**Product**
A six-axis hexapod positioning platform: a base, six legs and a moving top plate.

**Who needs it and why**
- Laboratories and equipment builders who align optics, sensors and test pieces weighing tens of kilograms.
- They buy through dealers, who install it and swap worn units, so service must need only hand tools.

**Motion**
- X and Y ±50 mm, Z ±25 mm, roll and pitch ±15°, yaw ±30°, each with the other axes at zero.
- At least 2 mm/s along any straight axis.
- Repeatable steps of 1 µm, also on reversal.

**Load**
- 30 kg (300 N), upright.
- One axis at a time: centre of mass up to 100 mm off the vertical axis.
- Combined moves: up to 40 mm off it and 80 mm above the top.
- Holds the load with the power off. Users align, switch off and measure for hours.

**Size and mass**
- Base within a 400 mm circle; at most 360 mm high at mid travel.
- At most 14 kg, so that one person can lift it.
- A clear opening of at least 50 mm through the top plate and the base, for a beam.

**What it connects to**
- The customer's flat plate: M6 screws and two 8 mm dowels.
- The load: M6 screws.
- Our existing controller: 68-pin MDR data socket.
- Supply: 24 V, at most 50 W, by a four-pin M12 A-coded plug.

**Environment**
- Indoor benches and clean rooms, 15 to 30 °C, IP20 to IEC 60529.

**Volume and cost**
- 120 a year.
- Making cost at most €9,000, with no more than €5,000 of tooling.

**Our means**
- A precision-motion firm with its own CNC machining, grinding, assembly and metrology rooms.
- Regular suppliers for castings, mouldings, sheet metal, extrusions, plating, heat treatment, circuit boards, drives and bearings.

The designer's answer:

## What one leg must carry and travel

At mid travel a leg leans 19° from upright. A centred 300 N load puts 300 / (6 × cos 19°) = 53 N on each leg. The off-centre load decides. With the load 100 mm out towards a pair of upper joints, that pair sits 91 mm out and the other four average 45 mm on the far side. The pair takes 300 × (100 + 45) / (91 + 45) = 320 N, or 170 N along each leg. The ends of the ranges make this worse; I estimate 292 N with the load over the outermost thread, still to be tested. Each leg is therefore rated at 300 N, with 500 N peak.

Z sets the stroke. The joints of a leg are 95 mm apart in plan and 272 mm in height, so it is 288 mm long. Raised by 25 mm it is √(95² + 297²) = 312 mm, 24 mm more. The switches stand at ±25 mm and the hard stops at ±26 mm.

## Choices that shape the leg

| Question | Taken | Alternative | Why it loses |
|---|---|---|---|
| What moves? | Legs change length | Fixed legs on radial slides in the base | 100 mm travel, 40 mm carriage and 69 mm of in-line drive make 209 mm; the 400 mm circle less the opening leaves 175 mm |
| Where is the motor? | In line with the screw | Beside it | At least 22 + 26 = 48 mm wide instead of 35 mm, plus a belt that stretches |
| Which screw? | Preloaded ball screw, 8 × 1 mm | Plain self-locking screw | At 22 % efficiency it asks 0.22 N m of a 0.13 N m gearhead, and it sticks in 1 µm steps |
| Which joint? | Two crossed pins, 9 mm apart | Ball joint | For 56° with a 10 mm neck the ball is about 25 mm, and it slides under full load |
| What holds the load? | Drag of the preloaded drive, with six brakes to be added | Drag alone | Its margin is too thin, though brakes mean longer legs, more cost, and current whenever it moves |

## Keeping it low

The joints are sunk into both plates, and the leg's lower pin lies 9 mm below the base's pin. This gives 320 mm at mid travel. The same forks standing on the plates' faces would give 351 mm, almost the whole allowance.

The base is 348 mm across and 28 mm thick, the platform 260 mm and 16 mm. Both are scalloped where no joint sits. The legs are 35 mm round.

## The drive at 300 N

- **Screw:** 300 N × 1 mm / 2π / 0.9 + 10 mN m of drag = 63 mN m. The gearhead allows 130 mN m and the ball screw 800 N.
- **Motor:** 63 / (25 × 0.74) + 1.2 = 4.6 mN m, against 7 mN m. At 29 mN m/A that is 0.16 A.
- **Overload:** the bridge chops at 0.25 A, which keeps the mean at 0.24 A or less. That gives about 540 N at the rod, and 725 N if nothing dragged.
- **Speed:** 2.7 mm/s is 162 rpm at the screw and 4,050 rpm at the motor, which is rated at 4,300 rpm.
- **Holding:** 300 N turns the screw back with 43 mN m. The drag is estimated at 1.2 × 25 / 0.74 + 10 = 51 mN m.
- **Resolution:** 512 lines, read fourfold, through 25:1 and a 1 mm lead give 0.02 µm a count.

Two preloaded angular-contact bearings, 6 × 15 × 5 mm, carry the thrust.

The rod has no key, because the joints at both ends already fix its twist. The nut turns with it by a fraction of a turn, which alters the length by at most 0.16 mm. The controller corrects that.

A bronze bush in the sleeve's mouth and a bronze ring on the nut guide the rod. Their middles stand 57 mm apart at mid stroke and only 31 mm at full reach. There the yoke's pin is 111 mm from the nut's middle. Even 0.3 mm of sideways play at the yoke would shorten the leg by only 0.3² / 2 × (1 / 111 − 1 / 314) = 0.26 µm, so plain guides are enough.

## Joints without lost motion

Each joint is a hardened block with two bores, 9 mm apart. An unbroken 5 mm pin runs through each in needle rollers. The bores are 7.994 mm, so 1 mm of steel remains between them. Needles are chosen from standard sorts to give 1 to 3 µm of preload.

At 300 N square to it, each half of a pin carries 150 N over 8.5 mm: 1,275 N mm / 12.3 mm³ = 104 MPa, modest for a hardened pin.

A disc spring presses the block along its pin with 185 to 220 N. The rated loads are estimated to push with 125 N at most, so the block stays seated. The pin is pressed into one ear and bonded in the other. No press force passes through the washers, and the pin ties the ears together.

## Pieces, materials and processes

At 120 sets a year and €5,000 of tooling, everything is cut from bar, plate and sheet. A casting would still need every seat machined.

| Pieces | Material | Process | What it asks of the shape |
|---|---|---|---|
| Base, platform | Aluminium 6061-T6 | Milled, nickel plated | Pockets open up or down; rounded corners |
| Base cover, socket panel | Aluminium 5052-H32 | Laser cut, nickel plated | Flat, 1.5 mm |
| Motor housing, sleeve | Aluminium 6061-T6 | Turned, housing also milled, nickel plated | Round, with fine threads |
| Forks, strut foot, rod yoke | Stainless 303 | Turned, milled; foot nickel plated | Straight gaps, pin holes in line |
| Rod | Stainless 303 | Turned, milled, ground | Plain cylinder with flats at one end |
| Bearing seat, clamp ring, locknut, stop disc | Stainless 303 | Turned; all but the disc also milled | Bores on one axis |
| Cardan block | Stainless 440C, hardened to 58 to 60 HRC; needles need 58, and 420 reaches only about 50 to 55 | Milled, hardened, ground | Through bores |
| Thrust washer, guide bush, flag ring | Phosphor bronze | Turned; washer ground | Plain rings |
| Motor flange, magnet holder | Aluminium 6061-T6 | Turned | Short bores |
| Boards | FR4 | Reflowed | Flat outlines |

Gear motors, ball screws, couplings, bearings, pins, needles, springs, magnets and connectors are bought.

## Wiring and finding zero

The driver board is a ring round the base's opening, in a room closed from below. Six upright D-sub sockets reach through the base's top. A 6.5 mm cable loops from each into its leg's foot. Nothing runs to the platform.

Three Hall switches in each leg read a magnet on the nut: two limits and a reference. Zero is the encoder index nearest to a stored distance from the reference edge.

## Building and exchanging a leg

1. Build the screw, bearings and rod into the seat, then add the coupling and motor.
2. Fit the joint blocks and their pins. Screw the empty housing to the foot, plug in the drive, and slide it down until its pin sits in the housing's notch.
3. Screw on the sleeve, which clamps the seat, then the yoke.
4. Fit the board, connectors and cover to the base, then the six legs.
5. Rest the platform on a post through both openings. Run each leg out into its seat, and screw it fast.

A leg comes off with its plug and four M4 screws. Two of these enter from below and two from above, so the base must leave the bench and the load must come off. A new leg needs calibration.

## Check against the brief

- **Ranges:** met in stroke. The hardest single-axis move takes 23.7 mm of the 25 mm between mid stroke and switch. Clearance at the joints is to be tested.
- **Speed:** met, 2.7 mm/s at the leg against 2 mm/s. A straight move asks hardly more of a leg than the platform's own speed.
- **1 µm steps:** to be tested; one count is 0.02 µm.
- **30 kg, one axis at a time and combined:** to be tested. I estimate up to 292 N and 296 N on a leg, against 300 N.
- **Holding unpowered:** missed until the brakes are in. Drag alone gives an estimated 51 mN m against 43 mN m. In combined extreme poses, 30 kg over an outer thread could reach more than 400 N and would not be held. The load limits therefore keep 30 kg within 45 mm of the axis and 100 mm above the top in combined moves. Even within them the margin is too thin to trust 30 kg to, so brakes closed by springs must be added before release, within the 40 mm of height and the 9 W still free. All twelve cores of a leg's cable are in use, so it needs more for the brake. On power loss, relays also short the motors.
- **Size:** met without the brakes, 348 mm across (limit 400 mm) and 320 mm high (limit 360 mm). Brakes lengthen the legs, so the height, the leg loads and the joints' clearance must then be worked out anew.
- **Mass:** met, 12 kg of the 14 kg, which leaves 2 kg for the brakes and the guard tube.
- **Opening:** met in the plates, 60 and 68 mm. Sideways moves beyond 14 mm leave less than 50 mm in line through both. The cable loops come to about 25 mm from the axis at mid travel, which leaves nothing for the legs' movement. A clear 50 mm between the plates is therefore missed, and a guard tube round the beam must be added before release to keep the loops out. With a 50 mm bore it would cut those 14 mm to (60 + 50) / 2 − 50 = 5 mm. With a 1 mm wall it would reach 26 mm from the axis, into the loops. These must be laid anew, with the cable that also serves the brakes, and must still bend freely at the ends of the ranges.
- **Connections:** met: M6, 8 mm dowels, MDR 68 and M12.
- **Supply:** met without the brakes, to be checked with them. Motors take at most 6 × 0.25 A × 24 V = 36 W, and the 5 V rail about 5 W more. Of the 50 W that leaves 9 W, or 1.5 W to keep each brake open.
- **IP20:** met. The boards are enclosed, with gaps far below 12.5 mm.
- **15 to 30 °C:** to be tested, mainly for drag and drift.
- **Clean rooms:** to be tested. The rods and joints have no seals, so their particles must be measured.
- **Hand-tool service:** met for exchanging the whole platform. Missed for a single leg: hand tools exchange it, but its calibration needs measuring equipment. Spare legs must therefore be measured at our works and come with their own length and zero for the dealer to load; whether the controller can take these in has to be checked before release.
- **Volume, tooling and making cost:** not costed. Six like legs, bought pins and needles and no moulds serve them; the brakes add cost. Parts, brakes and assembly must be priced against €9,000 a set, and fixtures against €5,000, before release.

The joints' closest approach is estimated at 0.4 mm with every leg at an end stop. The first unit must confirm it.

The model lacks the brakes, the extra cable cores for them and the guard tube, and its cable loops still run where that tube must stand.

design.py (build123d, millimetres) builds the pieces and their assembly, and ends with product, the parts list, where each made piece names the folder of its shop programs. Its other words: bodies: what moves as one, the first standing still; joins: how the copies of a body hold; joints: a tree, each at 0 in the pose drawn; after: joints that move first; flexible: thin and springy; stops: copies that meet at the end of a range; loops: pins that close a linkage; couples: gears, screws, belts and cables; order: each copy with the way it comes from, and how far; show: about six seconds of the product at work; carries: the load of its use; yearly: how many are made in a year; spec: the ratings, loads, sizes and flows of such a product; drives: what moves each axis; tools: tool points with their payload; unit: two parts of one bought reducer or screw; harnesses: wires and cables with their ends, holds and runs, cut to length; tolerances: datums, sizes and fits that matter, by piece. Part 1 of 2:

FILE: design.py
"""Six-axis hexapod positioning platform: six ball-screw struts between offset cardan joints."""
import math
from types import SimpleNamespace

from build123d import *


# ---------------------------------------------------------------- Geometry of the legs
HEIGHT = 320
LOBES = (90, 210, 330)  # of the base; the platform's lobes lie over the scallops between them
PAIR = 46  # between the two joints of a lobe
BASE_PIN_R, BASE_PIN_Z = 151.8, 32
TOP_PIN_R, TOP_PIN_Z, TOP_PIN_SKEW = 91, 303.5, 25
OFFSET = 9  # between the two pins of a cardan
STROKE = 26  # each way from the middle
EDGE = 0.3  # broken edges
LEAD_IN = 0.5
PLAY = 0.03  # off the shaft at pilots and spigots
PITCH = {1.6: 0.35, 2: 0.4, 2.5: 0.45, 3: 0.5, 4: 0.7, 6: 1}  # ISO 261, coarse
CLEAR = {1.6: 1.8, 2: 2.2, 2.5: 2.9, 3: 3.4, 4: 4.5, 6: 6.6}  # ISO 273

# ---------------------------------------------------------------- Base
BASE_D, BASE_T, BASE_BORE = 348, 28, 68
BASE_SCALLOP, BASE_SCALLOP_R = 166, 125  # width and radius
MOUNTS = [(s * x, y) for x, y in ((75, -120), (160, -15), (75, 120)) for s in (-1, 1)]  # for ISO 4762 M6
MOUNT_BORE, MOUNT_SINK = 11, 12
LOCATORS, LOCATOR_D = [(85, -138), (-77, 142)], 8  # for ISO 2338 dowels
WELL_Z, WELL_FROM, WELL_TO, WELL_W = 9, 132, 168.5, 89  # the well in which a pair of joints is sunk
WELL_BAY, WELL_BAY_R = 131, 9
ROOM_D, ROOM_Z, HUB_D = 220, 21, 88  # the board's room underneath
REBATE_D, REBATE_Z, COVER_T, COVER_GAP = 236, 4, 1.5, 0.5
COVER_RINGS = ((113.5, 6, 0), (39.5, 3, 30))  # radius, count and first angle of the screws
BOSS_D, BOARD_Z = 9, 18.5
DSUB_R, DSUB_PAIR, DSUB_Z = 68, 20, 26
DSUB_SCREWS = 33.3  # IEC 60807-3, shell size A
DSUB_WINDOW, DSUB_POCKET = (27, 11, 2.5), (46, 40, 5)
DATA_ANGLE, DUCT_W, PANEL_R = 30, 72, 117.5  # the data socket's way out
PANEL_BAY, PANEL_W, PANEL_H, PANEL_SCREWS, PANEL_Z = 104, 88, 18, 80, 11.5
MDR_WINDOW, MDR_SCREWS = (51, 8.5, 1.5), 57.9  # MDR 68
POWER_ANGLE, POWER_R, POWER_THREAD = 150, 99, (16, 1.5)
EARTH_ANGLE, EARTH_R, EARTH_DEPTH = 62, 124, 8
TAP_DEPTH = 5.5  # blind M3 threads
CORNER_R = 6.5

# ---------------------------------------------------------------- Platform
PLATFORM_D, PLATFORM_T, PLATFORM_SCALLOP = 260, 16, 112
PLATFORM_BORE, PLATFORM_SCALLOP_R = 60, 100
CUP_D, CUP_DEPTH, CUP_AT = 48, 7, (3.5, 0)  # the cup in which an upper joint is sunk, set off toward its strut's lean
SCOOP_D, SCOOP_AT = 22, (8.5, 0)  # as deep as the fork's seat: room for the yoke's ear
LOAD_RINGS = ((45, 6, 30), (75, 6, 30), (118, 3, 30))  # M6 threads for the load

# ---------------------------------------------------------------- Cardan joints
PIN_D, PIN_L, PIN_LEAD = 5, 30, 0.8  # ISO 8734, m6: 5.004 to 5.012
PIN_SEAT, PIN_PASS = 4.98, 5.02  # both H7: the pin is 0.012 to 0.032 tight in the far ear, and bonded with 0.008 to 0.028 of play in the near one
NEEDLE_D, NEEDLE_L, NEEDLES = 1.5, 7.8, 10  # K 5 x 8 x 8, two in each bore
# The bore is ground H5 under size. With the pin it leaves 1.491 to 1.498 for a needle, and the standard sorts,
# 1.494 to 1.499 at their middles, press every gauged pair by 0.001 to 0.003
BLOCK_BORE = 7.994
BLOCK_L, BLOCK_W, BLOCK_R, BLOCK_ROOT = 17, 11, 5, 1
WASHER_D, WASHER_BORE, WASHER_SPIGOT = 10.5, 5.2, 0.5  # bonded in the bore by its spigot, it keeps the cages in
SHIM_D, SHIM_BORE, NEAR_SHIM, FAR_SHIM = 10, 5.1, 0.5, 0.2  # DIN 988: the hard faces on which the bronze washers run
# A disc spring at the far ear presses the block against the near one. The far shim is picked, in steps of 0.05, to leave it
# 0.45 to 0.5 high, which gives 185 to 220 N; the rated loads push the block along its pin with 125 N at most
SPRING_D, SPRING_BORE, SPRING_T, SPRING_FREE, SPRING_FITTED = 10, 5.2, 0.4, 0.7, 0.5  # DIN 2093 B 10
GAP, EAR_R, EAR_BEVEL = 20, 6, 0.8  # between the ears of every fork; an ear's tip; the base fork's inner edges, which the foot swings past
GAP_SHIFT = (NEAR_SHIM - FAR_SHIM - SPRING_FITTED) / 2  # toward the far ear, so that the block stands in the fork's middle
EAR_RAMP, RAMP_ANGLE = 0.8, 30  # the lead-in at an ear's tip, which squeezes the spring as the block goes in
FORK_D, FORK_T, FORK_FLOOR, FORK_ROOT = 30, 4, 6.3, 1  # the disc of a plate fork, and the plate left under it
TOP_FORK_FLAT = 7.5  # the disc is cut away on the side to which the yoke leans
BASE_FORK_SCREWS, TOP_FORK_SCREWS, FORK_DOWEL = [(-10.5, 0), (10.5, 0)], [(-10.5, 0), (3.5, 0)], (-9.5, 6.5)
FORK_BORE, FORK_SINK = 8, 4.2  # for ISO 4762 M4
DOWEL_D, DOWEL_L, DOWEL_IN = 3, 6, 4  # it meets the fork after the pilot has centred it
DOWEL_SEAT, DOWEL_HOLE = 2.97, 3.05  # tight in the plate, free in the fork
BASE_FORK_H, TOP_FORK_H = BASE_PIN_Z - FORK_FLOOR, HEIGHT - FORK_FLOOR - TOP_PIN_Z

# ---------------------------------------------------------------- Strut, outside
STRUT_D = 35
FOOT_L, FOOT_ROOF, FOOT_TIP, FOOT_BEVEL, FOOT_FLARE, FOOT_BLEND = 45, 20.5, 6.5, 4, 8, 4
FOOT_BORE, FOOT_FLOOR, FOOT_THREAD, FOOT_SPIGOT = 27, 26, (32, 1), 9
GLAND_Z, GLAND_THREAD, GLAND_SEAT, GLAND_SPOT, GLAND_L, GLAND_STUB = 36, (10, 1), 16.1, 13, 11, 3
CABLE_D = 6.5
HOUSING_L = 74
HOUSING_BORE, NECK_THREAD, NECK_L, NECK_GROOVE = 31, (30, 1), 12, 28.4
NECK_LAND, NECK_RELIEF = HOUSING_L + 4.2, HOUSING_L + 6.2  # ends of the set screws' land and of the thread's relief
SLEEVE_D, SLEEVE_L, SLEEVE_STEP, SLEEVE_CONE, LOCK_Z, LOCK_D, LOCK_SINK = 30, 118, 41, 3, 3, 2.5, 3.2
SLEEVE_BLEND = 3  # where the step runs into the slim tube
SLEEVE_GAP = 0.4  # off the housing, so that the sleeve always bears on the seat's collar
SLEEVE_BORE, SLEEVE_DEPTH, SLEEVE_LIP, SLEEVE_MOUTH, BUSH_D, BUSH_L, BUSH_TIGHT = 27, 86, 1.5, 16.6, 19, 14, 0.05
SLEEVE_TURNS = (30, 170, 40, 5, 150, 100)  # where each sleeve's thread happens to bring its set screws; any angle works
ROD_D, ROD_L, ROD_PLAY = 16, 84, 0.06  # pressing the bush in takes up to 0.03 of the play
ROD_FLATS = (14, ROD_L - 4.5, ROD_L)  # across, from and to: they hold the rod against yoke and nut, and never enter the sleeve
ROD_BORE, ROD_DEPTH, ROD_THREAD, ROD_STUD = 12, 70, (10, 1), 10
YOKE_D, YOKE_L, YOKE_TIPS, YOKE_COLLAR, YOKE_COLLAR_L, YOKE_FLOOR, YOKE_BLEND = 32, 20, 23, 23, 6, 9.5, 4  # the blend ends 0.5 short of shim and spring
TOMMY_D, TOMMY_ANGLE = 2.5, -30

# ---------------------------------------------------------------- Strut, inside
SEAT_D, SEAT_SKIRT, SEAT_L, SEAT_COLLAR, SEAT_COLLAR_L, SEAT_TUBE = 26, 27.5, 72, 28.5, 22, 18
SEAT_SHOULDER, SEAT_FLOOR, SEAT_FLAT = 7, 9, 11.2
LAND_L, LAND_H = 5, 0.5  # two lands hold the switch board's copper off the steel
KEY_D, KEY_L, KEY_TIP, KEY_Z, KEY_HOLE, NOTCH = 2, 4, 14.1, -1.5, 2.05, (2.1, 3)  # the seat's pin, and its notch in the housing's neck
WAY_W, WAY_FLOOR, WAY_FROM = 5, 10, -16  # the groove for the switch board's lead
BEARING_BORE, BEARING_D, BEARING_W = 6, 15, 5  # 719/6
RING_THREAD, RING_L, RING_BORE, RING_SLOT = (17, 0.5), 4.5, 12.5, (2, 1.2)
LOCKNUT_THREAD, LOCKNUT_D, LOCKNUT_L, LOCKNUT_AF, LOCKNUT_FLATS = (6, 0.5), 10, 4, 8, 1.5
SCREW_D, LEAD, JOURNAL_L = 8, 1, 20.5
NUT_D, NUT_L, NUT_THREAD, NUT_NOSE = 16, 14, (14, 1), 8
NUT_FLATS, TIP_AF, TIP_FLATS = (14, 8, 12), 6, 4  # spanners hold nut and screw, so that no tightening passes through the balls
FLAG_L, FLAG_UNDER, FLAG_RECESS, FLAG_PLAY = 11, 4, 2.5, 0.05  # the ring on the nut: it guides the rod's inner end in the seat, and carries the magnet
FLAG_MAGNET = (15, 10, 2)
STOP_D, STOP_BORE, STOP_T = 11, 3.1, 2
SHAFT_D, SHAFT_FLAT, SHAFT_L = 4, 1.5, 12
COUPLING_D, COUPLING_L, COUPLING_HUB, KEYHOLE_D = 12, 14, 5, 4
FLANGE_D, FLANGE_RIM, FLANGE_T, FLANGE_GROOVE, FLANGE_LOCKS = 20, 1.5, 6.5, 19.2, (60, 180, 300)  # the groove sinks the set screws, so that they pass the housing's neck
MOTOR_D, MOTOR_L, GEAR_L, RATIO = 22, 24, 21, 25
GEAR_PILOT, GEAR_CIRCLE, GEAR_SINK = 10, 15, 3.8  # the screws' heads are sunk clear of the coupling
TAIL_D, TAIL_L, MAGNET_D, MAGNET_L = 2, 3.5, 6, 2.5  # the solid magnet lies on the shaft's end, 2 over the board: 56 mT at the die, which needs 35 to 70
HOLDER_D, HOLDER_HUB, HOLDER_CUP, HOLDER_BORE, HOLDER_POCKET = 8, 3, 2, 2.02, 6.1
TERMINALS, ENCODER_SCREWS = [(-8.3, -3.5), (-8.3, 3.5)], [(2.8, -8.3), (2.8, 8.3)]
SPACER_D, SPACER_L = 4, 8
ENCODER_D, ENCODER_FLAT, ENCODER_T = 25, 10.8, 1
SWITCH_L, SWITCH_W, SWITCH_T, SWITCH_TAIL = 66, 9, 0.8, 36  # tail: from the lower end to the reference sensor
SENSORS, SWITCH_SCREWS = (1 - STROKE, 0, STROKE - 1), (-17, 17)  # the platform's ranges take 23.7 of the stroke
SENSOR_POCKET, SENSOR_DEPTH = 6, 1.5

# ---------------------------------------------------------------- Driver board and plugs
BOARD_D, BOARD_BORE, BOARD_FLAT, BOARD_T, TONGUE_W, TONGUE_R = 186, 90, 80, 1.6, 68, 116
POST_H = 4.5
HOOD_W, HOOD_T, HOOD_H, HOOD_GRIP, HOOD_NECK, HOOD_SEAM = 40, 15, 40.5, 24, 15, 0.6
HOOD_SCREWS, HOOD_SCREW_Z, HOOD_SCREW_D = 13, 29, 4  # the two screws that close a hood: apart, height and head
ENCODER_PLUG, SWITCH_PLUG, INLET_BACK = -2.8, 5.8, 8.5  # where the board connectors stand
STRUT_NETS = ("M+", "M-", "GND", "+5V", "A+", "A-", "B+", "B-", "LIMP", "REF", "LIMN", "INDEX")  # pins 1 to 12 on the encoder board
DSUB_PINS = (1, 9, 2, 10, 4, 12, 5, 13, 7, 14, 8, 15)  # where they arrive in the strut's plug
SWITCH_NETS = ("+5V", "LIMP", "REF", "LIMN", "GND")
POWER_NETS = ("GND", "GND", "+24V", "+24V")
CURRENT_LIMIT = 0.25  # amps in a motor at which its bridge chops

# Stations along a strut, from the foot's pin
Z_SLEEVE = FOOT_L + HOUSING_L
Z_SEAT = Z_SLEEVE + NECK_L
Z_SCREW = Z_SEAT + SEAT_SHOULDER
Z_BEARINGS = Z_SCREW - 2 * BEARING_W
Z_NUT = Z_SEAT + SEAT_FLOOR + STROKE + FLAG_UNDER
Z_TIP = Z_NUT + NUT_L + NUT_NOSE + STROKE
Z_GEAR = Z_SEAT - SEAT_SKIRT - FLANGE_RIM
Z_FLANGE_LOCK = Z_GEAR + (FLANGE_RIM + FLANGE_T) / 2
Z_COUPLING = Z_GEAR + FLANGE_T + 0.5
Z_HUBS = (Z_COUPLING + COUPLING_HUB / 2, Z_COUPLING + COUPLING_L - COUPLING_HUB / 2)
Z_MOTOR = Z_GEAR - GEAR_L - MOTOR_L
Z_ENCODER = Z_MOTOR - SPACER_L - ENCODER_T
Z_REFERENCE = Z_NUT - FLAG_UNDER / 2

# Free lengths and ways of the wiring: a strut cable in its lobe's frame, the switch lead and the cores in the strut's
CABLE_L, CABLE_LOOP = 220, [(63, 10, 106), (43, 10, 120), (25, 13, 96), (44, 23, 63), (76, 25, 50)]  # the free loops of a lobe spring apart
LEAD_L, LEAD_WAY = 107, [(SWITCH_PLUG, Z_ENCODER - 10), (12, Z_ENCODER - 10), (12, Z_MOTOR), (12.2, Z_SEAT - 8)]
CORES_L = 115  # they reach out of the housing's neck to be plugged in, then coil up in the foot
CORES_COIL = [(-4, -3, 34), (3, -9, 30), (10, -1, 29), (4, 9, 29), (-7, 8, 29), (-10, -3, 29), (-2, -8, 29), (5, -3, 31), (4, 5, 33), (ENCODER_PLUG, 3, 36)]
POWER_LEAD_L, POWER_LOOP = 50, [(POWER_R - 2, 10, 12), (POWER_R + 3, 15, 9), (POWER_R + 6, 6, 8), (POWER_R - 2, 0, 9)]
CORE_COLOURS = ("white", "brown", "green", "yellow", "grey", "pink", "blue", "red", "black", "violet", "orange", "green")

UP = (Align.CENTER, Align.CENTER, Align.MIN)
DOWN = (Align.CENTER, Align.CENTER, Align.MAX)
CUT = Mode.SUBTRACT
FLIP = Rot(180, 0, 0)


# ================================================================ Helpers
def polar(radius, angle, across=0):
    """The point at that radius along the angle, and so far to its left."""
    c, s = math.cos(math.radians(angle)), math.sin(math.radians(angle))
    return (radius * c - across * s, radius * s + across * c)


def on_rings(rings):
    return [polar(r, first + 360 * k / count) for r, count, first in rings for k in range(count)]


def radial(radius, angle, z):
    """A place on a cylinder, its z pointing outward."""
    return Rot(0, 0, angle) * Pos(radius, 0, z) * Rot(0, 90, 0)


def outline(corners):
    """A face through corners (x, y) or (x, y, size): a positive size chamfers the corner, a negative one rounds it."""
    points, cuts = [Vector(*c[:2]) for c in corners], []
    for k, (p, corner) in enumerate(zip(points, corners)):
        back, ahead = ((points[j % len(points)] - p).normalized() for j in (k - 1, k + 1))
        size, half = corner[2] if len(corner) > 2 else 0, math.radians(back.get_angle(ahead)) / 2
        leg = size if size >= 0 else -size / math.tan(half)
        crest = p + (back + ahead).normalized() * (size - size / math.sin(half)) if size < 0 else None
        cuts.append((p + back * leg, crest, p + ahead * leg))
    edges = []
    for (start, crest, end), following in zip(cuts, cuts[1:] + cuts[:1]):
        if crest is not None:
            edges.append(Edge.make_three_point_arc(start, crest, end))
        elif start != end:
            edges.append(Edge.make_line(start, end))
        if end != following[0]:
            edges.append(Edge.make_line(end, following[0]))
    face = Face(Wire(edges))
    return face if face.normal_at().Z > 0 else -face


def half_section(profile):
    """What is revolved about Z; the profile's corners are (diameter, z) or (diameter, z, size)."""
    return Plane.XZ * outline([(d / 2, *rest) for d, *rest in profile])


def ring(outside, bore, length, edge=0):
    return [(bore, 0, edge), (outside, 0, edge), (outside, length, edge), (bore, length, edge)]


def blind_thread(d, depth):
    """The room of a blind tapped hole below z = 0: the thread, then the tap drill's run-out."""
    core, floor = d - PITCH[d], -depth - 3 * PITCH[d]
    with BuildPart() as hole:
        revolve(half_section([(0, 0), (d, 0), (d, -depth), (core, -depth), (core, floor), (0, floor - 0.18 * core)]), Axis.Z)
    return hole.part


def flats(across, start, end):
    """What two spanner flats take from a round about Z."""
    with BuildPart() as waste:
        with Locations((0, across, start), (0, -across, start)):
            Box(2 * across, across, end - start, align=UP)
    return waste.part


def led_in(d, depth, lead):
    """The room of a blind bore below z = 0, with its lead-in."""
    with BuildPart() as bore:
        revolve(half_section([(0, 0), (d + 2 * lead, 0), (d, -lead), (d, -depth), (0, -depth)]), Axis.Z)
    return bore.part


def d_shape(length, width):
    """The shell of a D connector, its sides at 10 degrees."""
    lean, r = width * math.tan(math.radians(10)), -0.28 * width
    return outline([(lean - length / 2, -width / 2, r), (length / 2 - lean, -width / 2, r), (length / 2, width / 2, r), (-length / 2, width / 2, r)])


def frame(origin, y, z):
    return Plane(origin, x_dir=y.cross(z), z_dir=z).location


def leg(lobe, side, pose=Location()):
    """The frames of one leg's links for a pose of the platform. Offset cardans take a few rounds to solve."""
    up, top_lobe = Vector(0, 0, 1), lobe + 60 * side
    base_pin, base_way = Vector(*polar(BASE_PIN_R, lobe, side * PAIR / 2), BASE_PIN_Z), Vector(*polar(1, lobe))
    top_fork = pose * frame((*polar(TOP_PIN_R, top_lobe, -side * PAIR / 2), TOP_PIN_Z), Vector(*polar(-side, top_lobe + side * TOP_PIN_SKEW)), -up)  # x toward the lean
    top_pin, top_way = top_fork.position, Plane(top_fork).y_dir
    foot_pin, yoke_pin = base_pin, top_pin
    for _ in range(8):
        along = (yoke_pin - foot_pin).normalized()
        foot_way, yoke_way = along.cross(base_way).normalized(), along.cross(top_way).normalized()
        foot_pin, yoke_pin = base_pin - base_way.cross(foot_way) * OFFSET, top_pin - top_way.cross(yoke_way) * OFFSET
    return SimpleNamespace(
        lobe=lobe, side=side, length=(yoke_pin - foot_pin).length,
        base_fork=frame(base_pin, base_way, up), lower=frame(foot_pin, foot_way, base_way.cross(foot_way)),
        strut=frame(foot_pin, foot_way, along), rod=frame(yoke_pin, yoke_way, along),
        upper=frame(yoke_pin, yoke_way, top_way.cross(yoke_way)), top_fork=top_fork,
        socket=Pos(*polar(DSUB_R, lobe, side * DSUB_PAIR / 2)) * Rot(0, 0, lobe))


LEGS = [leg(lobe, side) for lobe in LOBES for side in (-1, 1)]
EARS = (Rot(-90, 0, 0), Rot(90, 0, 0))  # in a fork's frame: z out through each ear
COVER_SCREWS, GEAR_SCREWS = on_rings(COVER_RINGS), on_rings([(GEAR_CIRCLE / 2, 3, 0)])
BOARD_SCREWS = on_rings([(85, 6, 0)]) + [polar(92, DATA_ANGLE, s * 28) for s in (-1, 1)]
BOARD_PLACE = Pos(0, 0, BOARD_Z) * Rot(0, 0, DATA_ANGLE) * FLIP  # parts down, tongue along its x
PANEL_PLACE = radial(PANEL_R, DATA_ANGLE, PANEL_Z) * Rot(0, 0, 90)
POWER_PLACE = Pos(*polar(POWER_R, POWER_ANGLE), BASE_T)
PLATFORM_PLACE = Pos(0, 0, HEIGHT - PLATFORM_T)
SWITCH_PLACE = Pos(SEAT_FLAT + SWITCH_T, 0, Z_REFERENCE) * Rot(0, -90, 0)  # in a strut: x upward, sensors inward


def plan_points(forks, points):
    """Where points of the forks' discs lie on their plate."""
    return [tuple((fork * Pos(*p)).position)[:2] for fork in forks for p in points]


def at_height(points, z):
    return [Pos(x, y, z) for x, y in points]


# ================================================================ Plates
def lobed(diameter, width, radius, first):
    """A disc with three scallops of that width and radius."""
    centre = sum(math.sqrt(r ** 2 - width ** 2 / 4) for r in (diameter / 2, radius))
    with BuildSketch() as plan:
        Circle(diameter / 2)
        with PolarLocations(centre, 3, first):
            Circle(radius, mode=CUT)
    return plan.sketch


def base_plan():
    return lobed(BASE_D, BASE_SCALLOP, BASE_SCALLOP_R, LOBES[0] + 60)


def platform_plan():
    return lobed(PLATFORM_D, PLATFORM_SCALLOP, PLATFORM_SCALLOP_R, LOBES[0])


def well_plan():
    """The well of the lobe along +x, with a bay on the side to which each strut leans."""
    w = WELL_W / 2
    with BuildSketch() as plan:
        add(outline([(WELL_FROM, -w, -WELL_BAY_R), (WELL_TO, -w, -18), (WELL_TO, w, -18), (WELL_FROM, w, -WELL_BAY_R)]))
        with Locations(*[(WELL_BAY + WELL_BAY_R, s * PAIR / 2) for s in (-1, 1)]):
            SlotOverall(4 * WELL_BAY_R, 2 * WELL_BAY_R)
    return plan.sketch


def room_plan(diameter, duct):
    """A round room under the base, its duct, and the bay of the socket panel."""
    with BuildSketch() as plan:
        Circle(diameter / 2)
        with Locations(polar(PANEL_R - 15, DATA_ANGLE)):
            Rectangle(40, duct, rotation=DATA_ANGLE)
        with Locations(polar(PANEL_R + 15, DATA_ANGLE)):
            RectangleRounded(30, PANEL_BAY, CORNER_R, rotation=DATA_ANGLE)
    return plan.sketch


def make_base():
    forks = [g.base_fork for g in LEGS]
    m3, m4 = blind_thread(3, TAP_DEPTH), blind_thread(4, EARTH_DEPTH)
    pilot, dowel = led_in(FORK_D, WELL_Z - FORK_FLOOR, LEAD_IN), led_in(DOWEL_SEAT, DOWEL_IN, EDGE)
    with BuildPart() as base:
        extrude(base_plan(), BASE_T)
        Hole(BASE_BORE / 2)
        chamfer(base.edges().filter_by(GeomType.CIRCLE), EDGE)
        for lobe in LOBES:
            extrude(Pos(0, 0, WELL_Z) * Rot(0, 0, lobe) * well_plan(), BASE_T, mode=CUT)
        # Pilot, dowel and screws of each fork
        with Locations(at_height(plan_points(forks, [(0, 0)]), WELL_Z)):
            add(pilot, mode=CUT)
        with Locations(at_height(plan_points(forks, [FORK_DOWEL]), FORK_FLOOR)):
            add(dowel, mode=CUT)
        with Locations([p * FLIP for p in at_height(plan_points(forks, BASE_FORK_SCREWS), 0)]):
            CounterBoreHole(CLEAR[4] / 2, FORK_BORE / 2, FORK_SINK, WELL_Z)
        # The board's room and the cover's rebate
        room = room_plan(ROOM_D, DUCT_W)
        with BuildSketch():
            add(room)
            Circle(HUB_D / 2, mode=CUT)
        extrude(amount=ROOM_Z, mode=CUT)
        extrude(room_plan(REBATE_D, PANEL_SCREWS), REBATE_Z, mode=CUT)
        with Locations(at_height(BOARD_SCREWS, BOARD_Z)):
            Cylinder(BOSS_D / 2, ROOM_Z - BOARD_Z, align=UP)
        with Locations([p * FLIP for p in at_height(BOARD_SCREWS, BOARD_Z) + at_height(COVER_SCREWS, REBATE_Z)]):
            add(m3, mode=CUT)
        with Locations([PANEL_PLACE * Pos(s * PANEL_SCREWS / 2, 0) for s in (-1, 1)]):
            add(m3, mode=CUT)
        # The struts' sockets are screwed to a thin roof
        with BuildSketch(Plane.XY.offset(ROOM_Z)):
            with PolarLocations(DSUB_R, 3, LOBES[0]):
                RectangleRounded(*DSUB_POCKET)
        extrude(amount=DSUB_Z - ROOM_Z, mode=CUT)
        with BuildSketch(Plane.XY.offset(DSUB_Z)):
            with Locations([g.socket for g in LEGS]):
                RectangleRounded(*DSUB_WINDOW)
                with GridLocations(DSUB_SCREWS, 0, 2, 1):
                    Circle(CLEAR[3] / 2)
        extrude(amount=BASE_T - DSUB_Z, mode=CUT)
        with Locations(at_height(MOUNTS, BASE_T)):
            CounterBoreHole(CLEAR[6] / 2, MOUNT_BORE / 2, MOUNT_SINK)
        with Locations(LOCATORS):
            Hole(LOCATOR_D / 2)
        with Locations(polar(POWER_R, POWER_ANGLE)):
            Hole(POWER_THREAD[0] / 2)
        with Locations((*polar(EARTH_R, EARTH_ANGLE), BASE_T)):
            add(m4, mode=CUT)
    return base.part


def make_platform():
    forks, seat = [g.top_fork for g in LEGS], PLATFORM_T - FORK_FLOOR
    pilot, dowel = led_in(FORK_D, seat - CUP_DEPTH, LEAD_IN), led_in(DOWEL_SEAT, DOWEL_IN, EDGE)
    with BuildPart() as platform:
        extrude(platform_plan(), PLATFORM_T)
        Hole(PLATFORM_BORE / 2)
        chamfer(platform.edges().filter_by(GeomType.CIRCLE), EDGE)
        for at, d, depth in ((CUP_AT, CUP_D, CUP_DEPTH), (SCOOP_AT, SCOOP_D, seat)):
            with Locations(plan_points(forks, [at])):
                Cylinder(d / 2, depth, align=UP, mode=CUT)
        for at, z, bore in (((0, 0), CUP_DEPTH, pilot), (FORK_DOWEL, seat, dowel)):
            with Locations([p * FLIP for p in at_height(plan_points(forks, [at]), z)]):
                add(bore, mode=CUT)
        with Locations(at_height(plan_points(forks, TOP_FORK_SCREWS), PLATFORM_T)):
            CounterBoreHole(CLEAR[4] / 2, FORK_BORE / 2, FORK_SINK)
        with Locations(on_rings(LOAD_RINGS)):
            Hole(6 / 2)
    return platform.part


def make_base_cover():
    with BuildPart() as cover:
        with BuildSketch() as plan:
            Circle(REBATE_D / 2 - COVER_GAP)
            with Locations(polar(PANEL_R - COVER_GAP - 15, DATA_ANGLE)):
                RectangleRounded(30, PANEL_SCREWS - 2 * COVER_GAP, 1, rotation=DATA_ANGLE)
            with Locations(polar(PANEL_R - COVER_GAP + 15, DATA_ANGLE)):
                Rectangle(30, PANEL_BAY, rotation=DATA_ANGLE, mode=CUT)
            Circle(BASE_BORE / 2 + COVER_GAP, mode=CUT)
            with Locations(COVER_SCREWS):
                Circle(CLEAR[3] / 2, mode=CUT)
        extrude(amount=COVER_T)
    return cover.part


def make_socket_panel():
    with BuildPart() as panel:
        with BuildSketch():
            RectangleRounded(PANEL_W, PANEL_H, 1.5)
            RectangleRounded(*MDR_WINDOW, mode=CUT)
            for apart, size in ((PANEL_SCREWS, 3), (MDR_SCREWS, 2.5)):
                with GridLocations(apart, 0, 2, 1):
                    Circle(CLEAR[size] / 2, mode=CUT)
        extrude(amount=COVER_T)
    return panel.part


# ================================================================ Cardan joints: a fork's pin lies along its y
def pin_seat(across):
    """The pin's room in a fork: both ears reamed in line, the near one (+y) wider, with a lead-in at each mouth."""
    near, far = ([(d, 0), (d, across / 2 - LEAD_IN), (d + 4 * LEAD_IN, across / 2 + LEAD_IN), (0, across / 2 + LEAD_IN)] for d in (PIN_PASS, PIN_SEAT))
    with BuildPart() as seat:
        revolve(EARS[0] * half_section(near + [(d, -z) for d, z in far[::-1]]), Axis.Y)
    return seat.part


def ear_side(tip, flare, root, blend):
    """A strut's fork seen along its pin: the ear's tip points to +y, and its flanks blend into shoulders at -root."""
    apex = tip / math.sin(math.radians(flare))
    half = (apex + root) * math.tan(math.radians(flare))
    return outline([(0, apex, -tip), (-half, -root, -blend), (-30, -root), (-30, -70), (30, -70), (30, -root), (half, -root, -blend)])


def fork_gap(floor, blend, tip):
    """The gap between two ears, seen across the pin, with a ramp at each tip."""
    side = [(GAP / 2, -floor, -blend), (GAP / 2, tip - EAR_RAMP), (GAP / 2 + 2 * EAR_RAMP * math.tan(math.radians(RAMP_ANGLE)), tip + EAR_RAMP)]
    return Pos(GAP_SHIFT, 0) * outline(side + [(-x, *rest) for x, *rest in side[::-1]])


def fork_profile(height):
    return [(0, -height), (FORK_D - PLAY, -height, LEAD_IN), (FORK_D - PLAY, EAR_R, 2), (0, EAR_R)]


def ear_bevels():
    """The base fork's gap from above, flaring at 45 degrees through the ears' inner edges."""
    side = [(EAR_R - EAR_BEVEL + run, GAP / 2 + run) for run in (-2 * FORK_ROOT, FORK_D / 2)]
    half = side + [(x, -y) for x, y in side[::-1]]
    return outline(half + [(-x, -y) for x, y in half])


def plate_fork(height, screws):
    floor, seat = height - FORK_T, pin_seat(FORK_D)
    ear = outline([(-EAR_R, EAR_R, -EAR_R), (-EAR_R, -floor, -FORK_ROOT), (-FORK_D, -floor), (-FORK_D, -height),
                   (FORK_D, -height), (FORK_D, -floor), (EAR_R, -floor, -FORK_ROOT), (EAR_R, EAR_R, -EAR_R)])
    with BuildPart() as fork:
        revolve(half_section(fork_profile(height)), Axis.Z)
        extrude(Plane.XZ * ear, FORK_D, both=True, mode=Mode.INTERSECT)
        extrude(Plane.YZ * fork_gap(floor, FORK_ROOT, EAR_R), FORK_D, both=True, mode=CUT)
        add(seat, mode=CUT)
        with Locations(at_height(screws, -floor)):
            Hole(4 / 2, FORK_T)
        with Locations(Pos(*FORK_DOWEL, -height) * FLIP):
            CounterSinkHole(DOWEL_HOLE / 2, DOWEL_HOLE / 2 + LEAD_IN, counter_sink_angle=90)
    return fork.part


def make_base_fork():
    blank = plate_fork(BASE_FORK_H, BASE_FORK_SCREWS)
    with BuildPart() as fork:
        add(blank)
        extrude(Pos(0, 0, FORK_T - BASE_FORK_H) * ear_bevels(), BASE_FORK_H + EAR_R, mode=CUT)
    return fork.part


def make_platform_fork():
    blank = plate_fork(TOP_FORK_H, TOP_FORK_SCREWS)
    with BuildPart() as fork:
        add(blank)
        split(bisect_by=Plane.YZ.offset(TOP_FORK_FLAT), keep=Keep.BOTTOM)
    return fork.part


BLOCK_MOUTHS = [radial(BLOCK_L / 2, angle, z) for angle, z in ((90, 0), (270, 0), (0, OFFSET), (180, OFFSET))]
WASHER_T = (GAP - BLOCK_L) / 2 + GAP_SHIFT - NEAR_SHIM
WASHER = [(WASHER_BORE, -WASHER_SPIGOT), (BLOCK_BORE - PLAY, -WASHER_SPIGOT), (BLOCK_BORE - PLAY, 0), (WASHER_D, 0), (WASHER_D, WASHER_T, LEAD_IN), (WASHER_BORE, WASHER_T)]


def make_cardan_block():
    """One bore along y at z = 0, the other along x at z = OFFSET."""
    w, shoulder = BLOCK_W / 2, OFFSET - BLOCK_W / 2
    end = outline([(-w, -w, -BLOCK_R), (w, -w, -BLOCK_R), (w, shoulder, -BLOCK_ROOT), (BLOCK_L / 2, shoulder), (BLOCK_L / 2, 20),
                   (-BLOCK_L / 2, 20), (-BLOCK_L / 2, shoulder), (-w, shoulder, -BLOCK_ROOT)])
    with BuildPart() as block:
        extrude(Plane.XZ * end, BLOCK_L, both=True)
        extrude(Pos(0, 0, OFFSET) * FLIP * (Plane.YZ * end), BLOCK_L, both=True, mode=Mode.INTERSECT)
        with Locations(BLOCK_MOUTHS):
            CounterSinkHole(BLOCK_BORE / 2, BLOCK_BORE / 2 + EDGE, BLOCK_L / 2, counter_sink_angle=90)
    return block.part


def make_thrust_washer():
    """z = 0 lies on the block's ground end; the flange is backed by it all round."""
    return turned(WASHER)


# ================================================================ Strut
FOOT = [(0, -FOOT_TIP - 0.5), (STRUT_D, -FOOT_TIP - 0.5, FOOT_BEVEL), (STRUT_D, FOOT_L, EDGE), (FOOT_THREAD[0] - 1.4, FOOT_L), (FOOT_THREAD[0] - 1.4, FOOT_L + 2),
        (FOOT_THREAD[0], FOOT_L + 2), (FOOT_THREAD[0], FOOT_L + FOOT_SPIGOT, 0.7), (FOOT_BORE, FOOT_L + FOOT_SPIGOT, LEAD_IN), (FOOT_BORE, FOOT_FLOOR), (0, FOOT_FLOOR)]
FOOT_EAR, FOOT_GAP = (FOOT_TIP, FOOT_FLARE, FOOT_ROOF, FOOT_BLEND), (FOOT_ROOF, FOOT_BLEND, FOOT_TIP)

HOUSING = [(FOOT_THREAD[0], 0), (STRUT_D, 0, EDGE), (STRUT_D, HOUSING_L, EDGE), (NECK_THREAD[0], HOUSING_L), (NECK_THREAD[0], NECK_LAND), (NECK_GROOVE, NECK_LAND),
           (NECK_GROOVE, NECK_RELIEF), (NECK_THREAD[0], NECK_RELIEF), (NECK_THREAD[0], HOUSING_L + NECK_L, 0.7), (SEAT_D, HOUSING_L + NECK_L, EDGE), (SEAT_D, HOUSING_L - 3),
           (HOUSING_BORE, HOUSING_L - 3), (HOUSING_BORE, FOOT_SPIGOT + 2), (FOOT_THREAD[0], FOOT_SPIGOT + 2)]

SLEEVE = [(NECK_THREAD[0] + 0.2, SLEEVE_GAP), (STRUT_D, SLEEVE_GAP, EDGE), (STRUT_D, SLEEVE_STEP), (SLEEVE_D, SLEEVE_STEP + SLEEVE_CONE, -SLEEVE_BLEND), (SLEEVE_D, SLEEVE_L, LEAD_IN),
          (SLEEVE_MOUTH, SLEEVE_L), (SLEEVE_MOUTH, SLEEVE_L - SLEEVE_LIP), (BUSH_D, SLEEVE_L - SLEEVE_LIP), (BUSH_D, SLEEVE_DEPTH, LEAD_IN), (SLEEVE_BORE, SLEEVE_DEPTH),
          (SLEEVE_BORE, NECK_L + SEAT_COLLAR_L), (SEAT_COLLAR, NECK_L + SEAT_COLLAR_L), (SEAT_COLLAR, NECK_L + 5), (NECK_THREAD[0] - 1, NECK_L + 4),
          (NECK_THREAD[0] - 1, NECK_L + 2), (NECK_THREAD[0], NECK_L + 2), (NECK_THREAD[0], 5), (NECK_THREAD[0] + 0.2, 5)]

BUSH = [(ROD_D, 0, EDGE), (BUSH_D + BUSH_TIGHT, 0, 0.8), (BUSH_D + BUSH_TIGHT, BUSH_L, 0.8), (ROD_D, BUSH_L, EDGE)]

ROD = [(NUT_THREAD[0], 0), (ROD_D - ROD_PLAY, 0, EDGE), (ROD_D - ROD_PLAY, ROD_L, LEAD_IN), (ROD_THREAD[0] - 1.4, ROD_L), (ROD_THREAD[0] - 1.4, ROD_L + 2),
       (ROD_THREAD[0], ROD_L + 2), (ROD_THREAD[0], ROD_L + ROD_STUD, 0.7), (0, ROD_L + ROD_STUD), (0, ROD_DEPTH + 0.18 * ROD_BORE), (ROD_BORE, ROD_DEPTH),
       (ROD_BORE, NUT_NOSE + 4), (NUT_THREAD[0] - 1, NUT_NOSE + 4), (NUT_THREAD[0] - 1, NUT_NOSE + 2), (NUT_THREAD[0], NUT_NOSE + 2)]

YOKE = [(ROD_THREAD[0], -YOKE_L), (YOKE_COLLAR, -YOKE_L, LEAD_IN), (YOKE_COLLAR, YOKE_COLLAR_L - YOKE_L), (YOKE_D, -7, -10), (YOKE_D, 1, -6),
        (YOKE_TIPS, EAR_R + 0.5), (ROD_THREAD[0] + 1, EAR_R + 0.5), (ROD_THREAD[0] + 1, 1 - YOKE_FLOOR), (ROD_THREAD[0], 1 - YOKE_FLOOR)]
YOKE_EAR, YOKE_GAP = (EAR_R, 16, YOKE_L - YOKE_COLLAR_L, YOKE_BLEND), (YOKE_FLOOR, YOKE_BLEND, EAR_R)
TOMMY_HOLES = [radial(YOKE_COLLAR / 2, TOMMY_ANGLE + a, YOKE_COLLAR_L / 2 - YOKE_L) for a in (0, 180)]

RING_AT = SEAT_SHOULDER - 2 * BEARING_W
SEAT = [(FLANGE_D, -SEAT_SKIRT, EDGE), (SEAT_D - 0.4, -SEAT_SKIRT, LEAD_IN), (SEAT_D - 0.4, -13), (SEAT_D - PLAY, -12), (SEAT_D - PLAY, 0), (SEAT_COLLAR - PLAY, 0),
        (SEAT_COLLAR - PLAY, SEAT_COLLAR_L, EDGE), (SEAT_D - 1, SEAT_COLLAR_L), (SEAT_D - 1, SEAT_L, LEAD_IN), (SEAT_TUBE, SEAT_L, LEAD_IN), (SEAT_TUBE, SEAT_FLOOR),
        (RING_BORE, SEAT_FLOOR), (RING_BORE, SEAT_SHOULDER), (BEARING_D, SEAT_SHOULDER), (BEARING_D, RING_AT + 0.5, EDGE), (RING_THREAD[0] - 0.5, RING_AT + 0.5),
        (RING_THREAD[0] - 0.5, RING_AT - 0.4), (RING_THREAD[0], RING_AT - 0.4), (RING_THREAD[0], RING_AT - 6), (RING_THREAD[0] + 0.5, RING_AT - 6),
        (RING_THREAD[0] + 0.5, 8 - SEAT_SKIRT), (FLANGE_D, 8 - SEAT_SKIRT)]
SEAT_SENSORS, SEAT_LANDS = ([Z_REFERENCE - Z_SEAT + z for z in places] for places in (SENSORS, SWITCH_SCREWS))
SEAT_RELIEFS = list(zip([0] + [z + LAND_L / 2 for z in SEAT_LANDS], [z - LAND_L / 2 for z in SEAT_LANDS] + [SEAT_L]))

CLAMP_RING = [(RING_BORE, -RING_L), (RING_THREAD[0], -RING_L, EDGE), (RING_THREAD[0], -1.2, EDGE), (BEARING_D - 0.2, -1.2), (BEARING_D - 0.2, 0), (RING_BORE, 0)]
LOCKNUT = [(LOCKNUT_THREAD[0], -LOCKNUT_L), (LOCKNUT_D, -LOCKNUT_L, EDGE), (LOCKNUT_D, 0, 0.7), (LOCKNUT_THREAD[0], 0)]
FLANGE = [(GEAR_PILOT, 0, EDGE), (MOTOR_D, 0), (MOTOR_D, FLANGE_RIM), (FLANGE_D - PLAY, FLANGE_RIM), (FLANGE_D - PLAY, FLANGE_RIM + 1), (FLANGE_GROOVE, FLANGE_RIM + 1),
          (FLANGE_GROOVE, FLANGE_T - 1), (FLANGE_D - PLAY, FLANGE_T - 1), (FLANGE_D - PLAY, FLANGE_T, EDGE), (GEAR_PILOT, FLANGE_T, EDGE)]
FLAG = [(FLAG_MAGNET[0] + 0.1, 0), (SEAT_TUBE - FLAG_PLAY, 0, LEAD_IN), (SEAT_TUBE - FLAG_PLAY, FLAG_L, EDGE), (NUT_D + 0.02, FLAG_L, EDGE), (NUT_D + 0.02, FLAG_UNDER),
        (FLAG_MAGNET[1], FLAG_UNDER), (FLAG_MAGNET[1], FLAG_RECESS), (FLAG_MAGNET[0] + 0.1, FLAG_RECESS)]
STOP = ring(STOP_D, STOP_BORE, STOP_T)
HOLDER = [(HOLDER_POCKET, -HOLDER_CUP, EDGE), (HOLDER_D, -HOLDER_CUP), (HOLDER_D, HOLDER_HUB), (HOLDER_BORE, HOLDER_HUB, EDGE), (HOLDER_BORE, 0), (HOLDER_POCKET, 0)]


def turned(profile, *cuts):
    with BuildPart() as piece:
        revolve(half_section(profile), Axis.Z)
        for cut in cuts:
            add(cut, mode=CUT)
    return piece.part


def make_strut_foot():
    seat = pin_seat(STRUT_D)
    with BuildPart() as foot:
        revolve(half_section(FOOT), Axis.Z)
        extrude(FLIP * (Plane.XZ * ear_side(*FOOT_EAR)), STRUT_D, both=True, mode=Mode.INTERSECT)
        extrude(Rot(0, 180, 0) * (Plane.YZ * fork_gap(*FOOT_GAP)), STRUT_D, both=True, mode=CUT)
        add(seat, mode=CUT)
        with Locations(radial(GLAND_SEAT, 180, GLAND_Z)):
            Cylinder(GLAND_SPOT / 2, 3, align=UP, mode=CUT)
            Cylinder(GLAND_THREAD[0] / 2, 6, align=DOWN, mode=CUT)
    return foot.part


def make_motor_housing():
    with BuildPart() as housing:
        revolve(half_section(HOUSING), Axis.Z)
        with Locations((-SEAT_D / 2, 0, HOUSING_L + NECK_L)):
            Box(SEAT_D / 2, *NOTCH, align=DOWN, mode=CUT)
    return housing.part


def make_sleeve():
    with BuildPart() as sleeve:
        revolve(half_section(SLEEVE), Axis.Z)
        with Locations([radial(STRUT_D / 2, a, LOCK_Z) for a in (90, 270)]):
            CounterSinkHole(LOCK_D / 2, LOCK_SINK / 2, 5, counter_sink_angle=90)
    return sleeve.part


def make_guide_bush():
    return turned(BUSH)


def make_rod():
    return turned(ROD, flats(*ROD_FLATS))


def make_rod_yoke():
    seat = pin_seat(YOKE_D)
    with BuildPart() as yoke:
        revolve(half_section(YOKE), Axis.Z)
        extrude(Plane.XZ * ear_side(*YOKE_EAR), YOKE_D, both=True, mode=Mode.INTERSECT)
        extrude(Plane.YZ * fork_gap(*YOKE_GAP), YOKE_D, both=True, mode=CUT)
        add(seat, mode=CUT)
        with Locations(TOMMY_HOLES):
            Hole(TOMMY_D / 2, TOMMY_D)  # for a pin spanner
    return yoke.part


def make_bearing_seat():
    with BuildPart() as seat:
        revolve(half_section(SEAT), Axis.Z)
        split(bisect_by=Plane.YZ.offset(SEAT_FLAT), keep=Keep.BOTTOM)  # the switch board's flat
        with BuildSketch(Plane.YZ.offset(WAY_FLOOR)):
            with Locations((0, WAY_FROM / 2)):
                SlotCenterToCenter(-WAY_FROM, WAY_W, rotation=90)
        extrude(amount=SEAT_D, mode=CUT)
        for start, end in SEAT_RELIEFS:
            with Locations((SEAT_FLAT, 0, start)):
                Box(2 * LAND_H, SEAT_D, end - start, align=UP, mode=CUT)
        for places, d, depth in ((SEAT_SENSORS, SENSOR_POCKET, SENSOR_DEPTH), (SEAT_LANDS, 1.6, 3)):
            with Locations([radial(SEAT_FLAT, 0, z) for z in places]):
                Hole(d / 2, depth)
        with Locations(radial(KEY_TIP, 180, KEY_Z)):
            Hole(KEY_HOLE / 2, KEY_L)
        with Locations([radial(SEAT_D / 2, 90, z - Z_SEAT) for z in Z_HUBS]):
            Hole(KEYHOLE_D / 2, 6)  # the key's way to the coupling
        with Locations([radial(SEAT_D / 2, a, Z_FLANGE_LOCK - Z_SEAT) for a in FLANGE_LOCKS]):
            Hole(3 / 2, 6)
    return seat.part


def make_clamp_ring():
    with BuildPart() as clamp:
        revolve(half_section(CLAMP_RING), Axis.Z)
        with Locations((0, 0, -RING_L)):
            Box(2 * RING_THREAD[0], *RING_SLOT, align=UP, mode=CUT)
    return clamp.part


def make_locknut():
    return turned(LOCKNUT, flats(LOCKNUT_AF, -LOCKNUT_L, LOCKNUT_FLATS - LOCKNUT_L))


def make_motor_flange():
    with BuildPart() as flange:
        revolve(half_section(FLANGE), Axis.Z)
        with Locations(at_height(GEAR_SCREWS, FLANGE_T)):
            CounterSinkHole(CLEAR[2] / 2, GEAR_SINK / 2, counter_sink_angle=90)
    return flange.part


def make_flag_ring():
    return turned(FLAG)


def make_stop_disc():
    return turned(STOP)


def make_magnet_holder():
    """Centres the encoder's magnet on the motor's rear shaft; z = 0 is the shaft's end."""
    return turned(HOLDER)


# ================================================================ Boards
def make_driver_board():
    with BuildPart() as board:
        with BuildSketch() as plan:
            Circle(BOARD_D / 2)
            with Locations(Rot(0, 0, 120) * Pos(BOARD_FLAT + 20, 0), Rot(0, 0, -120) * Pos(BOARD_FLAT + 20, 0)):
                Rectangle(40, BOARD_D, mode=CUT)
            with Locations((TONGUE_R - 25, 0)):
                Rectangle(50, TONGUE_W)
            fillet(plan.vertices().filter_by(lambda v: abs(v.Y) > 1), 2)
            Circle(BOARD_BORE / 2, mode=CUT)
            with Locations(plan_points([BOARD_PLACE.inverse()], BOARD_SCREWS)):
                Circle(3.2 / 2, mode=CUT)
            with Locations(polar(BOARD_FLAT - INLET_BACK + 4.32, DATA_ANGLE - POWER_ANGLE)):
                Circle(3 / 2, mode=CUT)  # peg of the Micro-Fit header
        extrude(amount=BOARD_T)
    return board.part


def make_encoder_board():
    with BuildPart() as board:
        with BuildSketch():
            Circle(ENCODER_D / 2)
            split(bisect_by=Plane.YZ.offset(ENCODER_FLAT), keep=Keep.BOTTOM)  # the switch lead passes here
            with Locations(ENCODER_SCREWS):
                Circle(CLEAR[2] / 2, mode=CUT)
            with Locations(TERMINALS):
                Circle(0.5, mode=CUT)
        extrude(amount=ENCODER_T)
    return board.part


def make_switch_board():
    with BuildPart() as board:
        with BuildSketch():
            with Locations((SWITCH_L / 2 - SWITCH_TAIL, 0)):
                RectangleRounded(SWITCH_L, SWITCH_W, 1)
            with Locations([(x, 0) for x in SWITCH_SCREWS]):
                Circle(CLEAR[1.6] / 2, mode=CUT)
        extrude(amount=SWITCH_T)
    return board.part


# ================================================================ Bought units
def make_motor():
    """The can of the ironless motor with its two terminal pins; z = 0 is its rear face."""
    with BuildPart() as motor:
        revolve(half_section([(TAIL_D + 0.04, 0), (MOTOR_D, 0, EDGE), (MOTOR_D, MOTOR_L, EDGE), (MOTOR_D - 3, MOTOR_L), (MOTOR_D - 3, 6), (TAIL_D + 0.04, 6)]), Axis.Z)
        with Locations(ENCODER_SCREWS):
            Hole(2 / 2, 5)
        with Locations(TERMINALS):
            Cylinder(0.4, SPACER_L + ENCODER_T + 0.8, align=DOWN)
    return motor.part


def make_motor_rotor():
    return turned([(0, -TAIL_L), (TAIL_D, -TAIL_L), (TAIL_D, 6.2), (MOTOR_D - 3.6, 6.2), (MOTOR_D - 3.6, MOTOR_L - 0.2), (4, MOTOR_L - 0.2), (4, MOTOR_L + 5.8), (0, MOTOR_L + 5.8)])


def make_gearhead():
    """z = 0 is the mounting face."""
    with BuildPart() as gearhead:
        revolve(half_section([(4.04, -GEAR_L), (MOTOR_D, -GEAR_L, EDGE), (MOTOR_D, 0, EDGE), (GEAR_PILOT - PLAY, 0), (GEAR_PILOT - PLAY, 2, EDGE),
                              (SHAFT_D + 0.04, 2), (SHAFT_D + 0.04, -6), (18, -6), (18, 5.9 - GEAR_L), (4.04, 5.9 - GEAR_L)]), Axis.Z)
        with Locations(GEAR_SCREWS):
            Hole(2 / 2, 4.5)
    return gearhead.part


def make_gearhead_output():
    with BuildPart() as output:
        revolve(half_section([(0, 6 - GEAR_L), (17, 6 - GEAR_L), (17, -6.1), (SHAFT_D, -6.1), (SHAFT_D, SHAFT_L, EDGE), (0, SHAFT_L)]), Axis.Z)
        with Locations((0, SHAFT_FLAT + 1, SHAFT_L)):
            Box(SHAFT_D, 2, 7, align=DOWN, mode=CUT)
    return output.part


def make_coupling():
    slits = [(d, COUPLING_HUB + 0.8 * (k + step)) for k, d in enumerate((8, COUPLING_D, 8, COUPLING_D, 8)) for step in (0, 1)]
    with BuildPart() as coupling:
        revolve(half_section([(SHAFT_D, 0), (COUPLING_D, 0, EDGE), (COUPLING_D, COUPLING_HUB), *slits, (COUPLING_D, COUPLING_L - COUPLING_HUB),
                              (COUPLING_D, COUPLING_L, EDGE), (SHAFT_D, COUPLING_L)]), Axis.Z)
        with Locations([radial(0, 90, z - Z_COUPLING) for z in Z_HUBS]):
            Cylinder(3 / 2, COUPLING_D, align=UP, mode=CUT)
    return coupling.part

def make_ball_screw():
    """z = 0 is the shoulder on the bearings."""
    length, threaded = Z_TIP - Z_SCREW, -2 * BEARING_W - LOCKNUT_L - 0.5
    tip = flats(TIP_AF, length - TIP_FLATS, length)  # only the nut's nose, which has no balls, runs over them
    with BuildPart() as screw:
        revolve(half_section([(0, -JOURNAL_L), (SHAFT_D, -JOURNAL_L, EDGE), (SHAFT_D, threaded), (BEARING_BORE, threaded, EDGE), (BEARING_BORE, 0),
                              (SCREW_D, 0), (SCREW_D, length), (3, length), (3, length - 7), (0, length - 7)]), Axis.Z)
        with Locations((0, SHAFT_FLAT + 1, -JOURNAL_L)):
            Box(SHAFT_D, 2, 5.5, align=UP, mode=CUT)
        add(tip, mode=CUT)
    return screw.part


def make_ball_nut():
    return turned([(SCREW_D, 0), (NUT_D, 0, EDGE), (NUT_D, NUT_L), (NUT_THREAD[0], NUT_L), (NUT_THREAD[0], NUT_L + NUT_NOSE, LEAD_IN), (SCREW_D, NUT_L + NUT_NOSE)],
                  flats(*NUT_FLATS))


def make_needle_set():
    middle = (PIN_D + BLOCK_BORE) / 4
    with BuildPart() as needles:
        Cylinder(middle + 0.25 * NEEDLE_D, NEEDLE_L)  # the cage
        Hole(middle - 0.2 * NEEDLE_D)
        with PolarLocations(middle, NEEDLES):
            Cylinder(NEEDLE_D / 2, NEEDLE_L - 2)
    return needles.part


def make_pin(d, length):
    return turned([(0, 0), (d, 0, EDGE), (d, length, EDGE), (0, length)])


def make_joint_pin():
    """The tapered end, which goes in first, lies on z = 0."""
    return turned([(0, 0), (PIN_D - 2 * PIN_LEAD * math.tan(math.radians(15)), 0), (PIN_D, PIN_LEAD), (PIN_D, PIN_L, EDGE), (0, PIN_L)])


def make_disc_spring():
    """At its free height; the inner edge stands on z = 0."""
    return turned([(SPRING_BORE, 0), (SPRING_D, SPRING_FREE - SPRING_T), (SPRING_D, SPRING_FREE), (SPRING_BORE, SPRING_T)])


def make_gland():
    with BuildPart() as gland:
        revolve(half_section([(CABLE_D, -GLAND_STUB), (GLAND_THREAD[0], -GLAND_STUB), (GLAND_THREAD[0], GLAND_L, -1.5), (CABLE_D, GLAND_L)]), Axis.Z)
        for start, length in ((0, 2.5), (4, 4.5)):  # the body's hexagon and the cap nut
            with BuildSketch(Plane.XY.offset(start)):
                RegularPolygon(11 / 2, 6, major_radius=False)
                Circle(CABLE_D / 2, mode=CUT)
            extrude(amount=length)
    return gland.part


def make_strut_socket():
    """D-sub 15, upright; z = 0 is the flange's face."""
    with BuildPart() as socket:
        with BuildSketch():
            RectangleRounded(39.2, 12.5, 1)
        extrude(amount=-1)
        Box(38, 10.5, DSUB_Z - BOARD_Z, align=DOWN)
        extrude(d_shape(25, 7.8), 6)
        with Locations([(2.77 * (k / 2 - 3.5), 1.42 * (-1) ** k, 6) for k in range(15)]):
            Hole(0.55, 4)
        with GridLocations(DSUB_SCREWS, 0, 2, 1):
            Hole(3 / 2, 6)
    return socket.part


def make_strut_plug():
    """D-sub 15 in its die-cast hood; z = 0 is the hood's mouth."""
    w, ledge, neck = HOOD_W / 2, DSUB_SCREWS / 2 - 3.2, HOOD_NECK / 2
    side = [(w, 0), (w, HOOD_GRIP, -1), (ledge, HOOD_GRIP), (ledge, HOOD_GRIP + 4, -2), (neck, HOOD_H - 6, -2), (neck, HOOD_H, -1)]
    hood = outline(side + [(-x, *rest) for x, *rest in side[::-1]])
    seam = offset(hood, HOOD_SEAM) - offset(hood, -HOOD_SEAM)
    with BuildPart() as plug:
        extrude(Plane.XZ * hood, HOOD_T / 2, both=True)
        chamfer(plug.edges().filter_by(lambda e: abs(e.center().Y) > HOOD_T / 2 - 0.01), 0.8)
        extrude(Plane.XZ * seam, HOOD_SEAM / 2, both=True, mode=CUT)  # where its two shells meet
        with Locations([(x, s * HOOD_T / 2, z) for x in (-10.5, -3.5, 3.5, 10.5) for z in (4, 9, 14) for s in (-1, 1)]):
            Box(4, 1.2, 2, mode=CUT)  # grip
        with Locations([radial(HOOD_T / 2, a, HOOD_SCREW_Z) for a in (90, 270)]), GridLocations(0, HOOD_SCREWS, 1, 2):
            Cylinder(HOOD_SCREW_D / 2 + 0.4, 2, align=DOWN, mode=CUT)
            Cylinder(HOOD_SCREW_D / 2, 2, align=DOWN)  # the sunk heads of its screws
            Box(0.6, HOOD_SCREW_D + 0.4, 0.8, align=DOWN, mode=CUT)
        extrude(d_shape(26.5, 9.2), -6)
        extrude(d_shape(25.3, 8.1), -6, mode=CUT)
        with GridLocations(DSUB_SCREWS, 0, 2, 1):
            Hole(3.2 / 2)
        with Locations((0, 0, HOOD_H)):
            Hole(CABLE_D / 2 + 0.1, 6)
    return plug.part


def make_thumb_screw():
    with BuildPart() as screw:
        revolve(half_section([(0, -HOOD_GRIP - 3), (3, -HOOD_GRIP - 3, EDGE), (3, 0), (5, 0), (5, 2), (3.5, 2), (3.5, 6), (6, 6, EDGE), (6, 14, LEAD_IN), (0, 14)]), Axis.Z)
        with Locations((0, 0, 14)):
            Box(6, 0.8, 2.4, mode=CUT)
    return screw.part


def make_jack_post(d):
    with BuildPart() as post:
        with BuildSketch():
            RegularPolygon(2.5, 6, major_radius=False, rotation=30)
        extrude(amount=POST_H)
        Cylinder(d / 2, 6, align=DOWN)
        with Locations((0, 0, POST_H)):
            Hole(d / 2, 3.8)
    return post.part


def make_data_socket():
    """MDR 68, angled; z = 0 is the flange's face, and its +y side lies on the board."""
    with BuildPart() as socket:
        Box(64, 12, 1, align=DOWN)
        Box(63, 2 * (BOARD_Z - BOARD_T - PANEL_Z), 14, align=DOWN)
        extrude(d_shape(50, 7.4), 6.5)
        extrude(Pos(0, 0, 1) * d_shape(49, 6.4), 6, mode=CUT)
        Box(44, 2.6, 6, align=UP)
        with GridLocations(MDR_SCREWS, 0, 2, 1):
            Hole(2.5 / 2, 6)
    return socket.part


def make_power_inlet():
    """M12 A-coded panel plug, IEC 61076-2-101."""
    with BuildPart() as inlet:
        with BuildSketch():
            RegularPolygon(9, 6, major_radius=False)
        extrude(amount=5)
        revolve(half_section([(0, -8), (POWER_THREAD[0], -8, 0.8), (POWER_THREAD[0], 0), (15, 0), (15, 12), (12, 12), (12, 22, LEAD_IN), (9, 22), (9, 13), (0, 13)]), Axis.Z)
        with Locations((0, 0, 13)), PolarLocations(2.5, 4, 45):
            Cylinder(0.5, 7, align=UP)
    return inlet.part


def make_dust_cap():
    with BuildPart() as cap:
        revolve(half_section([(12, 0), (15.5, 0), (15.5, 19, -1.5), (0, 19), (0, 16), (12, 16)]), Axis.Z)
        with Locations((0, 0, 4)), PolarLocations(8.2, 12):
            Cylinder(1, 16, align=UP, mode=CUT)
    return cap.part
